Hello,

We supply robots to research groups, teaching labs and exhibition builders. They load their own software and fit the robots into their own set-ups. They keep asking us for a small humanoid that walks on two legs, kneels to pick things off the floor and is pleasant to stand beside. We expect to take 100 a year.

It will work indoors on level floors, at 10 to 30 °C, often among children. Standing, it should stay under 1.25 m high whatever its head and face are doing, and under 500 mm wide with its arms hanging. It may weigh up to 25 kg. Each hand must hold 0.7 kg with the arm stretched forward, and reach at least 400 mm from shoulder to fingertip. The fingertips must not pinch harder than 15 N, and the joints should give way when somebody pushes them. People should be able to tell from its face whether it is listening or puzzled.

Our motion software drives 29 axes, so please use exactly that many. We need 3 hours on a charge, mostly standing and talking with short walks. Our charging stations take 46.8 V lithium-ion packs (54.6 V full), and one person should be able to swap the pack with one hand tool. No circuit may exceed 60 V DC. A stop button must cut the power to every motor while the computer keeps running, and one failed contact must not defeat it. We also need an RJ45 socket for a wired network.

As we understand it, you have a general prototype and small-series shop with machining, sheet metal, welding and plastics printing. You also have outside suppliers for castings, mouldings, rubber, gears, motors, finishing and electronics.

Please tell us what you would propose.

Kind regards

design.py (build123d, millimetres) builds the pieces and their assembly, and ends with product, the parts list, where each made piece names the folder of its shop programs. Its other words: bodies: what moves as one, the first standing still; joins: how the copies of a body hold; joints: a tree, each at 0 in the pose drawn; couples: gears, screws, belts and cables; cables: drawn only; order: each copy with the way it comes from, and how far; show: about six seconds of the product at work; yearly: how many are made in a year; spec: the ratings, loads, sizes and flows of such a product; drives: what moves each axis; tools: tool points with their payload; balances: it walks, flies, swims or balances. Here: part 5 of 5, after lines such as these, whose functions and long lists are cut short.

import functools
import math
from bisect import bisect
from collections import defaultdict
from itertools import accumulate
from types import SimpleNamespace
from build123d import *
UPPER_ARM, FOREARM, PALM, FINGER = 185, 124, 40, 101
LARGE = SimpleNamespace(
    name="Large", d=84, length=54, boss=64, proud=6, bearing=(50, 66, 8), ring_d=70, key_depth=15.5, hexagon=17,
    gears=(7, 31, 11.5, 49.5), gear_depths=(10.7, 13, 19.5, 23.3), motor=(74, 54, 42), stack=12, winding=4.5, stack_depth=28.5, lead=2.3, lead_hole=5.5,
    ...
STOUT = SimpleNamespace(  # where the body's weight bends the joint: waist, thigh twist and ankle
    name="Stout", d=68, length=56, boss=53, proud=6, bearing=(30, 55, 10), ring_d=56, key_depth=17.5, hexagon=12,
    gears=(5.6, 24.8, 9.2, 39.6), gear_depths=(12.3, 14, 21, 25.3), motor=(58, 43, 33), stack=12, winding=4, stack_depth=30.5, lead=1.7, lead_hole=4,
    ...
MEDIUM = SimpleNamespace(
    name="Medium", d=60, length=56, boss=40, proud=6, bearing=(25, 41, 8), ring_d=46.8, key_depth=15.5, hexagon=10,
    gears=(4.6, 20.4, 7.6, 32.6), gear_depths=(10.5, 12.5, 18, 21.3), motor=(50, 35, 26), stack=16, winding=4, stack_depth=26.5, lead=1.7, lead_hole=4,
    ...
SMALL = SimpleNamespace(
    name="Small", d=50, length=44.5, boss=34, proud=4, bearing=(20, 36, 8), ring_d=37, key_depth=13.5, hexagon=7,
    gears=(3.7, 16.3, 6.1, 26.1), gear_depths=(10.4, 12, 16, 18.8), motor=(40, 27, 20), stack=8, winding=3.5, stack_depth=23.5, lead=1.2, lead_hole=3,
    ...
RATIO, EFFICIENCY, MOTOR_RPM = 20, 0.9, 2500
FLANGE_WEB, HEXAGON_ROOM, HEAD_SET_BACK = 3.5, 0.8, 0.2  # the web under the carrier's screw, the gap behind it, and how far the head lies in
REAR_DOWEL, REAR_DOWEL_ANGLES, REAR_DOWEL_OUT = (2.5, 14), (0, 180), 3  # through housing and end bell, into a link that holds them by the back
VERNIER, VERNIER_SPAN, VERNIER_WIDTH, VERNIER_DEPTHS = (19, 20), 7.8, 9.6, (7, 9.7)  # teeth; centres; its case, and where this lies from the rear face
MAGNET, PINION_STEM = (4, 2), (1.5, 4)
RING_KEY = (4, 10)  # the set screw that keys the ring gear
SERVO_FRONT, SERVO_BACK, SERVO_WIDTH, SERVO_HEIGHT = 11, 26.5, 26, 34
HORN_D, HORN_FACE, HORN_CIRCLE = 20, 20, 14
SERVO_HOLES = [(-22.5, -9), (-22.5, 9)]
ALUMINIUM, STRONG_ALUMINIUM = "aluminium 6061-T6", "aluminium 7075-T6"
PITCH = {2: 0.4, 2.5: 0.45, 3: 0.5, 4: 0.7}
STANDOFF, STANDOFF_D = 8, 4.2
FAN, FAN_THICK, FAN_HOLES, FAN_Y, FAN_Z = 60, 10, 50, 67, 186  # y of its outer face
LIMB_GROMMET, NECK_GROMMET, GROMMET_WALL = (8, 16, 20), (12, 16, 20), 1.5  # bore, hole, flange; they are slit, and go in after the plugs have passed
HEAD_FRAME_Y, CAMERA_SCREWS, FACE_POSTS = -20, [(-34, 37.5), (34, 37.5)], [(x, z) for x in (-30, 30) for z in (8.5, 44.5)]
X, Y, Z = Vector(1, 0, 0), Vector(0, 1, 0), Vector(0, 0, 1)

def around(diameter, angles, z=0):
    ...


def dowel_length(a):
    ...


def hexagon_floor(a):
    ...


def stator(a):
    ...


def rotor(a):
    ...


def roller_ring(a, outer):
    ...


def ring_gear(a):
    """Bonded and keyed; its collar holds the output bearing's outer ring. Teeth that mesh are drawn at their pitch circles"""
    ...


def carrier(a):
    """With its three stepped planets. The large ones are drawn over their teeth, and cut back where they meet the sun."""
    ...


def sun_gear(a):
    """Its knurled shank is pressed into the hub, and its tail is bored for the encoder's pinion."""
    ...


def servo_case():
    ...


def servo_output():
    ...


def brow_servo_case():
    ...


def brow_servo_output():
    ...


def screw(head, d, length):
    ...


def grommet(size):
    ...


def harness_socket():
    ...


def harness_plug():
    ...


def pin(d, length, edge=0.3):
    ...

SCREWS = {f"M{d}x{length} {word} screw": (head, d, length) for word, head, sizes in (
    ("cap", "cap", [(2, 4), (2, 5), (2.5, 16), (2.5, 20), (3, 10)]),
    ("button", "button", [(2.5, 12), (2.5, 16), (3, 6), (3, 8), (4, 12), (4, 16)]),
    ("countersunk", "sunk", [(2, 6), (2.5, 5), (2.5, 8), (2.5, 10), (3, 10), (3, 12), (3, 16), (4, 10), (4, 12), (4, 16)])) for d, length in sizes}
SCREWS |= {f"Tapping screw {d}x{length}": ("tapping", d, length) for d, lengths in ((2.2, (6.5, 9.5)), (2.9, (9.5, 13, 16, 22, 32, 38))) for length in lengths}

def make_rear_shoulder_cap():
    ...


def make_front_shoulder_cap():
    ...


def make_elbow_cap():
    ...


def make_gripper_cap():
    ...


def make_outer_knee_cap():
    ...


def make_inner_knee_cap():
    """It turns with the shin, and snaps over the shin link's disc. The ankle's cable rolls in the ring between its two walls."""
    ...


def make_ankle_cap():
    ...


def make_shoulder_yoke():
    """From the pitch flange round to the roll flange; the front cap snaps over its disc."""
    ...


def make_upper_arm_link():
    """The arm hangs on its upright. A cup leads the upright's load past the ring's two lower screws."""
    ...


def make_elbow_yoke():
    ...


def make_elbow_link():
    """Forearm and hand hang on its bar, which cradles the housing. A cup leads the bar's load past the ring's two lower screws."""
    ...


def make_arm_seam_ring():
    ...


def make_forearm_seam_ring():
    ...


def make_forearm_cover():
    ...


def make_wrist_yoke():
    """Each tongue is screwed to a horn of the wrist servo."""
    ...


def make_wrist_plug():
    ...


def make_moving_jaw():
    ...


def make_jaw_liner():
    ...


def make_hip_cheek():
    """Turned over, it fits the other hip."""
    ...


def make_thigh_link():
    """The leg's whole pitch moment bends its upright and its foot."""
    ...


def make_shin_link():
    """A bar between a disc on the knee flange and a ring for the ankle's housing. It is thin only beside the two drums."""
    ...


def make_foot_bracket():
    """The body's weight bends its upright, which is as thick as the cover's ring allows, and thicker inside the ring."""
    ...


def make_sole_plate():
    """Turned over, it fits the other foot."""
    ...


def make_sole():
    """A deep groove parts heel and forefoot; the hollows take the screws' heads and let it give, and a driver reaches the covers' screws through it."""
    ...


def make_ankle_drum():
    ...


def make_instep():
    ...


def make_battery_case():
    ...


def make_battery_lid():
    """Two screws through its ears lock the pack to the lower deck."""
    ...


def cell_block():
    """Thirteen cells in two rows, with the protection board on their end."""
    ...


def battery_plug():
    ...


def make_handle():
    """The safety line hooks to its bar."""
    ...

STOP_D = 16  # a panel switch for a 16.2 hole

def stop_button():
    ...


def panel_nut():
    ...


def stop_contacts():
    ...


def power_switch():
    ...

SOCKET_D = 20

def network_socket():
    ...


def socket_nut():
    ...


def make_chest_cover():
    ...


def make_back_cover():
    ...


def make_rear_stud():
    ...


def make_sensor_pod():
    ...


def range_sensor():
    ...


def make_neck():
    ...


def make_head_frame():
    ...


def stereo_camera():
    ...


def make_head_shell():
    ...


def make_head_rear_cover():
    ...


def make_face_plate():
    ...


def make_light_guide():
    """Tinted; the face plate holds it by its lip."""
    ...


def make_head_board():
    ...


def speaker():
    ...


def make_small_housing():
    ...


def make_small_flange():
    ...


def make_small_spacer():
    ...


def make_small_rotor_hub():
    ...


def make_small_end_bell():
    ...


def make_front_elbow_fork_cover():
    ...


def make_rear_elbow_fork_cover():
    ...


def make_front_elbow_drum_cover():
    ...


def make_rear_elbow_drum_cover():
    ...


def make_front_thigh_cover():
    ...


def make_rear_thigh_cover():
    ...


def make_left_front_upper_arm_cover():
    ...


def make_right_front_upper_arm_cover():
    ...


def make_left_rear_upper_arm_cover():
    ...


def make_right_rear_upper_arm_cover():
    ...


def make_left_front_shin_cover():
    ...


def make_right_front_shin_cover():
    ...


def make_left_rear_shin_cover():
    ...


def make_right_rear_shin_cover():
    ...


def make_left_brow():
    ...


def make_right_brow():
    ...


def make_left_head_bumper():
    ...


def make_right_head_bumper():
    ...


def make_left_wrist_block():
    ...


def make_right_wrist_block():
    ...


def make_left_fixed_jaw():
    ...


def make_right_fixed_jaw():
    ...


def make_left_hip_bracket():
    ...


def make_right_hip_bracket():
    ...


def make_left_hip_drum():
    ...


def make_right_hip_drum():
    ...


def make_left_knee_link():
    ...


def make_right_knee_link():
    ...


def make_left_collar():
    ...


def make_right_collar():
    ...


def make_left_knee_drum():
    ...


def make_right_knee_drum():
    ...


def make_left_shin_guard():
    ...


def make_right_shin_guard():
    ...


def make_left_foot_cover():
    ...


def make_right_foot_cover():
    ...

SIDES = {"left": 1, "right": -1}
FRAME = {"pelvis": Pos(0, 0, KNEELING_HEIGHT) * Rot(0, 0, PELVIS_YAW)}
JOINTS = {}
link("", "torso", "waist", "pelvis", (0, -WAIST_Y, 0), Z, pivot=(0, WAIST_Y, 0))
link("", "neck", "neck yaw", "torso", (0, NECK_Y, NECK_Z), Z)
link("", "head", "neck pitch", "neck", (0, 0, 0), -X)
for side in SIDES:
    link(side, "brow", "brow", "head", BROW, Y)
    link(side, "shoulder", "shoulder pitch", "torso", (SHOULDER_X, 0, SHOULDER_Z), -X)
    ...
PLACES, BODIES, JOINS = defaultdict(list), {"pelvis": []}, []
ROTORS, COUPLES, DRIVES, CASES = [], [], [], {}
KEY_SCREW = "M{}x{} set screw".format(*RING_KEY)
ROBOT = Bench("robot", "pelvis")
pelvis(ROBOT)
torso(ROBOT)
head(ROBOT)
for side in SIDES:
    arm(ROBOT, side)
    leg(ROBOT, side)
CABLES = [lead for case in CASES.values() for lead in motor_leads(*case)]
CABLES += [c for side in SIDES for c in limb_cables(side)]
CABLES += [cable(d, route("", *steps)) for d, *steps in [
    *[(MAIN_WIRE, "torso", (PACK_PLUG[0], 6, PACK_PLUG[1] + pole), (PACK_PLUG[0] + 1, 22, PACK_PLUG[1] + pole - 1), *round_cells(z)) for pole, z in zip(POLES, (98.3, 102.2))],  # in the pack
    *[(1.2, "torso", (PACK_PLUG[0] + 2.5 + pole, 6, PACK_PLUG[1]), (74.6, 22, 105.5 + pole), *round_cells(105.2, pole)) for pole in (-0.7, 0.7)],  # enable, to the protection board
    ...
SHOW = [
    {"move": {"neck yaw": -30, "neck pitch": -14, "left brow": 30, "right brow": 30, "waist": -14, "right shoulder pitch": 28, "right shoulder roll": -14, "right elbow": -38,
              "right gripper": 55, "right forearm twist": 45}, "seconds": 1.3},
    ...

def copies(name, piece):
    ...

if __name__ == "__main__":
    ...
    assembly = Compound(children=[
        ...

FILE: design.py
        *copies("Servo case", servo_case()),  # Servo case
        *copies("Servo output", servo_output()),  # Servo output
        *copies("M2.5x8 countersunk screw", screw(*SCREWS["M2.5x8 countersunk screw"])),  # M2.5x8 countersunk screw
        *copies("Handle", make_handle()),  # Handle
        *copies("M4x16 button screw", screw(*SCREWS["M4x16 button screw"])),  # M4x16 button screw
        *copies("Chest cover", make_chest_cover()),  # Chest cover
        *copies("Sensor pod", make_sensor_pod()),  # Sensor pod
        *copies("Range sensor", range_sensor()),  # Range sensor
        *copies("Tapping screw 2.9x9.5", screw(*SCREWS["Tapping screw 2.9x9.5"])),  # Tapping screw 2.9x9.5
        *copies("Back cover", make_back_cover()),  # Back cover
        *copies("Rear stud", make_rear_stud()),  # Rear stud
        *copies("Stop button", stop_button()),  # Stop button
        *copies("Stop button nut", panel_nut()),  # Stop button nut
        *copies("Stop button contacts", stop_contacts()),  # Stop button contacts
        *copies("Power switch", power_switch()),  # Power switch
        *copies("Power switch nut", panel_nut()),  # Power switch nut
        *copies("Network socket", network_socket()),  # Network socket
        *copies("Network socket nut", socket_nut()),  # Network socket nut
        *copies("Neck grommet", grommet(NECK_GROMMET)),  # Neck grommet
        *copies("M3x10 cap screw", screw(*SCREWS["M3x10 cap screw"])),  # M3x10 cap screw
        *copies("Battery case", make_battery_case()),  # Battery case
        *copies("Battery plug", battery_plug()),  # Battery plug
        *copies("Cell block", cell_block()),  # Cell block
        *copies("Battery lid", make_battery_lid()),  # Battery lid
        *copies("Neck", make_neck()),  # Neck
        *copies("M2x5 cap screw", screw(*SCREWS["M2x5 cap screw"])),  # M2x5 cap screw
        *copies("Head frame", make_head_frame()),  # Head frame
        *copies("Stereo camera", stereo_camera()),  # Stereo camera
        *copies("Head shell", make_head_shell()),  # Head shell
        *copies("Head board", make_head_board()),  # Head board
        *copies("Light guide", make_light_guide()),  # Light guide
        *copies("Face plate", make_face_plate()),  # Face plate
        *copies("Tapping screw 2.2x9.5", screw(*SCREWS["Tapping screw 2.2x9.5"])),  # Tapping screw 2.2x9.5
        *copies("Speaker", speaker()),  # Speaker
        *copies("Left head bumper", make_left_head_bumper()),  # Left head bumper
        *copies("Left brow", make_left_brow()),  # Left brow
        *copies("Brow servo case", brow_servo_case()),  # Brow servo case
        *copies("Brow servo output", brow_servo_output()),  # Brow servo output
        *copies("Tapping screw 2.2x6.5", screw(*SCREWS["Tapping screw 2.2x6.5"])),  # Tapping screw 2.2x6.5
        *copies("Right head bumper", make_right_head_bumper()),  # Right head bumper
        *copies("Right brow", make_right_brow()),  # Right brow
        *copies("Head rear cover", make_head_rear_cover()),  # Head rear cover
        *copies("Shoulder yoke", make_shoulder_yoke()),  # Shoulder yoke
        *copies("Upper arm link", make_upper_arm_link()),  # Upper arm link
        *copies("Arm seam ring", make_arm_seam_ring()),  # Arm seam ring
        *copies("Left front upper arm cover", make_left_front_upper_arm_cover()),  # Left front upper arm cover
        *copies("Left rear upper arm cover", make_left_rear_upper_arm_cover()),  # Left rear upper arm cover
        *copies("Tapping screw 2.9x22", screw(*SCREWS["Tapping screw 2.9x22"])),  # Tapping screw 2.9x22
        *copies("Rear shoulder cap", make_rear_shoulder_cap()),  # Rear shoulder cap
        *copies("Front shoulder cap", make_front_shoulder_cap()),  # Front shoulder cap
        *copies("Elbow yoke", make_elbow_yoke()),  # Elbow yoke
        *copies("M3x16 countersunk screw", screw(*SCREWS["M3x16 countersunk screw"])),  # M3x16 countersunk screw
        *copies("Small housing", make_small_housing()),  # Small housing
        *copies("Small flange", make_small_flange()),  # Small flange
        *copies("Small output bearing outer ring", roller_ring(SMALL, True)),  # Small output bearing outer ring
        *copies("Small output bearing inner ring", roller_ring(SMALL, False)),  # Small output bearing inner ring
        *copies("Small spacer", make_small_spacer()),  # Small spacer
        *copies("Small dowel", pin(SMALL.dowel, dowel_length(SMALL))),  # Small dowel
        *copies("Small ring gear", ring_gear(SMALL)),  # Small ring gear
        *copies("Small planet carrier", carrier(SMALL)),  # Small planet carrier
        *copies("Small stator", stator(SMALL)),  # Small stator
        *copies("Small rotor hub", make_small_rotor_hub()),  # Small rotor hub
        *copies("Small rotor", rotor(SMALL)),  # Small rotor
        *copies("Small sun gear", sun_gear(SMALL)),  # Small sun gear
        *copies("Small end bell", make_small_end_bell()),  # Small end bell
        *copies("Forearm seam ring", make_forearm_seam_ring()),  # Forearm seam ring
        *copies("Elbow link", make_elbow_link()),  # Elbow link
        *copies("M2.5x10 countersunk screw", screw(*SCREWS["M2.5x10 countersunk screw"])),  # M2.5x10 countersunk screw
        *copies("Front elbow drum cover", make_front_elbow_drum_cover()),  # Front elbow drum cover
        *copies("Rear elbow drum cover", make_rear_elbow_drum_cover()),  # Rear elbow drum cover
        *copies("Tapping screw 2.9x32", screw(*SCREWS["Tapping screw 2.9x32"])),  # Tapping screw 2.9x32
        *copies("Front elbow fork cover", make_front_elbow_fork_cover()),  # Front elbow fork cover
        *copies("Rear elbow fork cover", make_rear_elbow_fork_cover()),  # Rear elbow fork cover
        *copies("Tapping screw 2.9x38", screw(*SCREWS["Tapping screw 2.9x38"])),  # Tapping screw 2.9x38
        *copies("Elbow cap", make_elbow_cap()),  # Elbow cap
        *copies("Forearm cover", make_forearm_cover()),  # Forearm cover
        *copies("Wrist yoke", make_wrist_yoke()),  # Wrist yoke
        *copies("Wrist plug", make_wrist_plug()),  # Wrist plug
        *copies("Left wrist block", make_left_wrist_block()),  # Left wrist block
        *copies("Left fixed jaw", make_left_fixed_jaw()),  # Left fixed jaw
        *copies("Tapping screw 2.9x16", screw(*SCREWS["Tapping screw 2.9x16"])),  # Tapping screw 2.9x16
        *copies("Jaw liner", make_jaw_liner()),  # Jaw liner
        *copies("Moving jaw", make_moving_jaw()),  # Moving jaw
        *copies("Gripper cap", make_gripper_cap()),  # Gripper cap
        *copies("Left hip bracket", make_left_hip_bracket()),  # Left hip bracket
        *copies("Left hip drum", make_left_hip_drum()),  # Left hip drum
        *copies("Hip cheek", make_hip_cheek()),  # Hip cheek
        *copies("M2.5x16 button screw", screw(*SCREWS["M2.5x16 button screw"])),  # M2.5x16 button screw
        *copies("M2.5x20 cap screw", screw(*SCREWS["M2.5x20 cap screw"])),  # M2.5x20 cap screw
        *copies("Thigh link", make_thigh_link()),  # Thigh link
        *copies("Front thigh cover", make_front_thigh_cover()),  # Front thigh cover
        *copies("Rear thigh cover", make_rear_thigh_cover()),  # Rear thigh cover
        *copies("Harness socket", harness_socket()),  # Harness socket
        *copies("Harness plug", harness_plug()),  # Harness plug
        *copies("Left knee link", make_left_knee_link()),  # Left knee link
        *copies("Left collar", make_left_collar()),  # Left collar
        *copies("Left knee drum", make_left_knee_drum()),  # Left knee drum
        *copies("Outer knee cap", make_outer_knee_cap()),  # Outer knee cap
        *copies("Shin link", make_shin_link()),  # Shin link
        *copies("Ankle drum", make_ankle_drum()),  # Ankle drum
        *copies("Left shin guard", make_left_shin_guard()),  # Left shin guard
        *copies("Left front shin cover", make_left_front_shin_cover()),  # Left front shin cover
        *copies("Left rear shin cover", make_left_rear_shin_cover()),  # Left rear shin cover
        *copies("Foot bracket", make_foot_bracket()),  # Foot bracket
        *copies("Sole plate", make_sole_plate()),  # Sole plate
        *copies("M4x12 button screw", screw(*SCREWS["M4x12 button screw"])),  # M4x12 button screw
        *copies("Instep", make_instep()),  # Instep
        *copies("Left foot cover", make_left_foot_cover()),  # Left foot cover
        *copies("Right foot cover", make_right_foot_cover()),  # Right foot cover
        *copies("Sole", make_sole()),  # Sole
        *copies("Outer ankle cap", make_ankle_cap()),  # Outer ankle cap
        *copies("Inner ankle cap", make_ankle_cap()),  # Inner ankle cap
        *copies("Inner knee cap", make_inner_knee_cap()),  # Inner knee cap
        *copies("Right front upper arm cover", make_right_front_upper_arm_cover()),  # Right front upper arm cover
        *copies("Right rear upper arm cover", make_right_rear_upper_arm_cover()),  # Right rear upper arm cover
        *copies("Right wrist block", make_right_wrist_block()),  # Right wrist block
        *copies("Right fixed jaw", make_right_fixed_jaw()),  # Right fixed jaw
        *copies("Right hip bracket", make_right_hip_bracket()),  # Right hip bracket
        *copies("Right hip drum", make_right_hip_drum()),  # Right hip drum
        *copies("Right knee link", make_right_knee_link()),  # Right knee link
        *copies("Right collar", make_right_collar()),  # Right collar
        *copies("Right knee drum", make_right_knee_drum()),  # Right knee drum
        *copies("Right shin guard", make_right_shin_guard()),  # Right shin guard
        *copies("Right front shin cover", make_right_front_shin_cover()),  # Right front shin cover
        *copies("Right rear shin cover", make_right_rear_shin_cover()),  # Right rear shin cover
    ])


# ================================================================ product
GREEN, PALE, DARK, YELLOW, AMBER, BLACK = (f"#{c} paint" for c in ("b9c7ae", "cfd6c4", "22303a", "e3d800", "ecc400", "17181a"))
ANODISED, BLACK_ANODISED = "aluminium", "#17181a anodised aluminium"


def made(material, finish, *names):
    """A name that starts with * has a left and a right piece, and one that starts with + a front and a rear."""
    words = {"*": ("left", "right"), "+": ("front", "rear")}
    while any(n.split()[0] in words or n.split()[1:2] == ["+"] for n in names):
        names = [v for n in names for k in [next((w for w in n.split() if w in words), None)] for v in ([n.replace(k, w, 1) for w in words[k]] if k else [n])]
    return {n.capitalize(): {"folder": n.lower().replace(" ", "_"), "material": material, "finish": finish} for n in names}


def bought(name, grams, finish="steel", material="steel", **more):
    return {"bought": name, "grams": grams, "finish": finish, "material": material, **more}


def thread(d, a, b, male=False, pitch=None):
    return {"male": male, "d": d, "pitch": pitch or PITCH[d], "from": list(a), "to": list(b)}


def actuator_parts(a):
    g, (bore, outside, width), (screw_d, screw_length), top = a.grams, a.bearing, a.carrier_screw, hexagon_floor(a) - HEXAGON_ROOM
    bearing, gears = f"crossed roller bearing {bore} x {outside} x {width}", f"planetary gear set {RATIO}:1 with stepped planets and a knurled sun, ring {a.ring_d}"
    motor = f"frameless motor {a.motor[0]} x {a.stack}, 48 V, {MOTOR_RPM} rpm, {a.torque[0]} N m rated, {a.torque[1]} N m and {a.amps} A peak"
    parts = {
        "output bearing outer ring": bought(bearing, g["outer"]), "output bearing inner ring": bought(bearing, g["inner"]),
        "ring gear": bought(gears, g["ring"]), "sun gear": bought(gears, g["sun"]),
        "planet carrier": bought(gears, g["carrier"], threads=[thread(screw_d, (0, 0, top), (0, 0, top + FLANGE_WEB - screw_length))]),
        "stator": bought(motor, g["stack"] + g["windings"], "copper"), "rotor": bought(motor, g["rotor"]),
        "dowel": {"bought": f"ISO2338 {a.dowel}x{dowel_length(a)}"},
    }
    turned_parts = made(ALUMINIUM, BLACK_ANODISED, f"{a.name} housing", f"{a.name} end bell") | made(STRONG_ALUMINIUM, ANODISED, f"{a.name} flange", f"{a.name} rotor hub")
    turned_parts |= made(STRONG_ALUMINIUM, BLACK_ANODISED, f"{a.name} spacer")
    return {f"{a.name} {k}": v for k, v in parts.items()} | turned_parts


STANDARDS = {"cap": "ISO4762 M", "button": "ISO7380 M", "sunk": "ISO10642 M", "tapping": "TAPPING "}
SERVO, BROW_SERVO_NAME = "bus servo 12 V, 3 N m, 1.8 A peak, with two horns", "micro servo 5 V, 0.2 N m, 0.6 A peak"
ENCODER_GEARS = "encoder gearbox {}:{}, module 0.4, screening cup wheels of soft steel in a polycarbonate case, with a magnet in its second wheel".format(*VERNIER)
STOP, SOCKET = "latching mushroom stop switch M16, 2 NC, 5 A", "RJ45 panel socket M20"
SWITCH, PACK_PAIR = "latching push switch M16, 1 NO, 2 A", "polarised battery connector 60 V 40 A, with two signal pins"
HARNESS_PAIR = "keyed, latching inline connector, 60 V, two poles of 15 A and six of 3 A"
PIECES = {
    **actuator_parts(LARGE), **actuator_parts(STOUT), **actuator_parts(MEDIUM), **actuator_parts(SMALL),
    **made(ALUMINIUM, BLACK_ANODISED, "Elbow end bell", "Handle"), **made("silicone", "grey rubber", "Driver insulator"),
    **made("aluminium 5052-H32", BLACK_ANODISED, "Large rear cover", "Stout rear cover", "Medium rear cover"),
    **made("aluminium 5052-H32", ANODISED, "Bulkhead", "Head frame"),
    **made(STRONG_ALUMINIUM, ANODISED, "Side plate", "Sole plate"),
    **made(ALUMINIUM, ANODISED, "Lower deck", "Upper deck", "Pelvis top", "Pelvis wall", "Hip plate"),
    **made(STRONG_ALUMINIUM, BLACK_ANODISED, "Shoulder yoke", "Upper arm link", "Elbow yoke", "Elbow link", "* hip bracket", "Hip cheek", "Thigh link", "* knee link", "Shin link", "Foot bracket"),
    **made("acetal (POM)", "black plastic", "Arm seam ring", "Forearm seam ring"),
    **made("FR4", "green", "Driver board", "Power board", "Limb board", "Control board", "Head board"),
    **made("PA12", GREEN, "Chest cover", "Back cover", "Battery lid", "Head shell", "Head rear cover", "+ pelvis cover", "* + upper arm cover", "+ elbow fork cover", "+ elbow drum cover",
           "Forearm cover", "Wrist yoke", "Wrist plug", "+ thigh cover", "* knee drum", "Inner knee cap", "* + shin cover", "Ankle drum", "* foot cover"),
    **made("PA12", PALE, "Face plate", "Moving jaw", "* fixed jaw"),

    **made("PA12", DARK, "Side panel", "Waist band", "* hip drum", "Instep"),
    **made("PA12", BLACK, "Neck", "Neck pedestal", "Sensor pod", "Rear stud", "Hip skirt", "* wrist block", "* collar", "* shin guard", "Battery case", "Battery bay"),
    **made("PA12", YELLOW, "+ shoulder cap", "Elbow cap", "Gripper cap", "Outer knee cap", "* head bumper"),
    **made("PA12", AMBER, "* brow"),
    **made("resin", "#14171a plastic", "Light guide"),
    **made("rubber", "#e3d800 rubber", "Sole"), **made("rubber", "#22303a rubber", "Jaw liner"),
    "Outer ankle cap": {"folder": "ankle_cap", "material": "PA12", "finish": YELLOW},
    "Inner ankle cap": {"folder": "ankle_cap", "material": "PA12", "finish": GREEN},
    **{name: {"bought": f"{STANDARDS[head]}{d}x{length}"} for name, (head, d, length) in SCREWS.items()},
    "Rotor bearing outer ring": {"bought": "BEARING 688"}, "Rotor bearing inner ring": {"bought": "BEARING 688"},
    "Encoder gearbox": bought(ENCODER_GEARS, 1, "black plastic", "PC"), "Encoder pinion": bought(ENCODER_GEARS, 0.7),
    "Rear dowel": {"bought": "ISO2338 {}x{}".format(*REAR_DOWEL)},
    "Encoder magnet": {"bought": "MAGNET {}x{}".format(*MAGNET)},
    "Standoff": {"bought": f"STANDOFF M3x{STANDOFF}"}, "Clinch nut": {"bought": "CLINCH M3"}, KEY_SCREW: {"bought": "ISO4026 M{}x{}".format(*RING_KEY)},
    **{name: bought(f"slit rubber grommet for a {hole} mm hole, {hole} x {bore}, {GROMMET_WALL} mm panel", grams, "black rubber", "rubber", flexible=True)
       for name, (bore, hole, _), grams in (("Limb grommet", LIMB_GROMMET, 1.6), ("Neck grommet", NECK_GROMMET, 1.2))},
    "Servo case": bought(SERVO, 70, "black plastic", "PA6", threads=[thread(2.5, (x, y, s * SERVO_HEIGHT / 2), (x, y, s * (SERVO_HEIGHT / 2 - 6))) for x, y in SERVO_HOLES for s in (-1, 1)]),
    "Servo output": bought(SERVO, 12, threads=[thread(2, p.position, p.position - Z * s * 2.9) for s in (-1, 1) for p in around(HORN_CIRCLE, range(45, 360, 90), s * HORN_FACE)]),
    "Brow servo case": bought(BROW_SERVO_NAME, 5, "black plastic", "PA6"), "Brow servo output": bought(BROW_SERVO_NAME, 1),
    "Computer": bought("embedded GPU computer 64 GB, 1 TB, Wi-Fi, 12 V 40 W, with heat sink and fan", 720, "#17181a paint", "aluminium"),
    "Fan": bought(f"axial fan {FAN} x {FAN} x {FAN_THICK}, 12 V 0.15 A, 8 l/s, with tacho", 26, "black plastic", "PA6"),
    "Brake resistor": bought("aluminium-housed wirewound resistor, 5.6 ohm 25 W", 14, "brass", "aluminium"),
    "Cell block": bought("lithium-ion battery pack 13S1P 21700, 46.8 V 5 Ah, with protection board, enable input, fuse and thermistor", 950, "blue plastic"),
    "Battery socket": bought(f"panel half of a {PACK_PAIR}", 4, "black plastic", "PA6"), "Battery plug": bought(f"pack half of a {PACK_PAIR}", 4, "black plastic", "PA6"),
    "Harness socket": bought(HARNESS_PAIR, 2, "black plastic", "PA6"), "Harness plug": bought(HARNESS_PAIR, 1.5, "black plastic", "PA6"),
    "Power switch": bought(SWITCH, 12, threads=[thread(STOP_D, (0, 0, -14), (0, 0, -0.5), True, 1)]),
    "Power switch nut": bought(SWITCH, 3, threads=[thread(STOP_D, (0, 0, -6), (0, 0, -2), False, 1)]),
    "Stereo camera": bought("stereo depth camera, 120 base, USB 5 V 2 W", 230, "black plastic", "aluminium",
                            threads=[thread(3, (x, HEAD_FRAME_Y, z), (x, HEAD_FRAME_Y - 6, z)) for x, z in CAMERA_SCREWS]),
    "Range sensor": bought("time-of-flight sensor module, 8 x 8 zones over 45 degrees, 3.3 V, on a flat lead", 0.3, "black plastic", "PC"),
    "Speaker": bought("miniature speaker, 28 round, 8 ohm 0.5 W", 5.5),
    "Stop button": bought(STOP, 11, "red plastic", "PA6", threads=[thread(STOP_D, (0, 0, -9.5), (0, 0, -0.5), True, 1)]),
    "Stop button nut": bought(STOP, 1.5, "grey plastic", "PA6", threads=[thread(STOP_D, (0, 0, -6), (0, 0, -2), False, 1)]),
    "Stop button contacts": bought(STOP, 5, "grey plastic", "PA6"),
    "Network socket": bought(SOCKET, 12, "black plastic", "PA6", threads=[thread(SOCKET_D, (0, 0, -22), (0, 0, -0.5), True, 1)]),
    "Network socket nut": bought(SOCKET, 1.5, "black plastic", "PA6", threads=[thread(SOCKET_D, (0, 0, -6), (0, 0, -2), False, 1)]),
}

product = {
    "name": "Humanoid robot",
    "yearly": 100,
    "pieces": PIECES,
    "bodies": BODIES,
    "joins": JOINS,  # screws in metal also get thread lock, which is not listed
    "joints": [{"name": name, "type": "hinge", "on": j.on, "moves": j.moves, "at": j.at, "axis": j.axis, "range": j.range} for name, j in JOINTS.items()] + ROTORS,
    "couples": COUPLES,
    "drives": DRIVES,
    "tools": [{"on": f"{side.capitalize()} fixed jaw-1", "at": (FRAME[f"{side} hand"] * Pos(0, 0, -PALM - 70)).position, "payload_kg": 0.7} for side in SIDES],
    "balances": True,
    "cables": CABLES,
    "order": ROBOT.steps,
    "show": SHOW,
    "spec": {"grams": 22800, "volts": 46.8, "run_hours": 3},
}
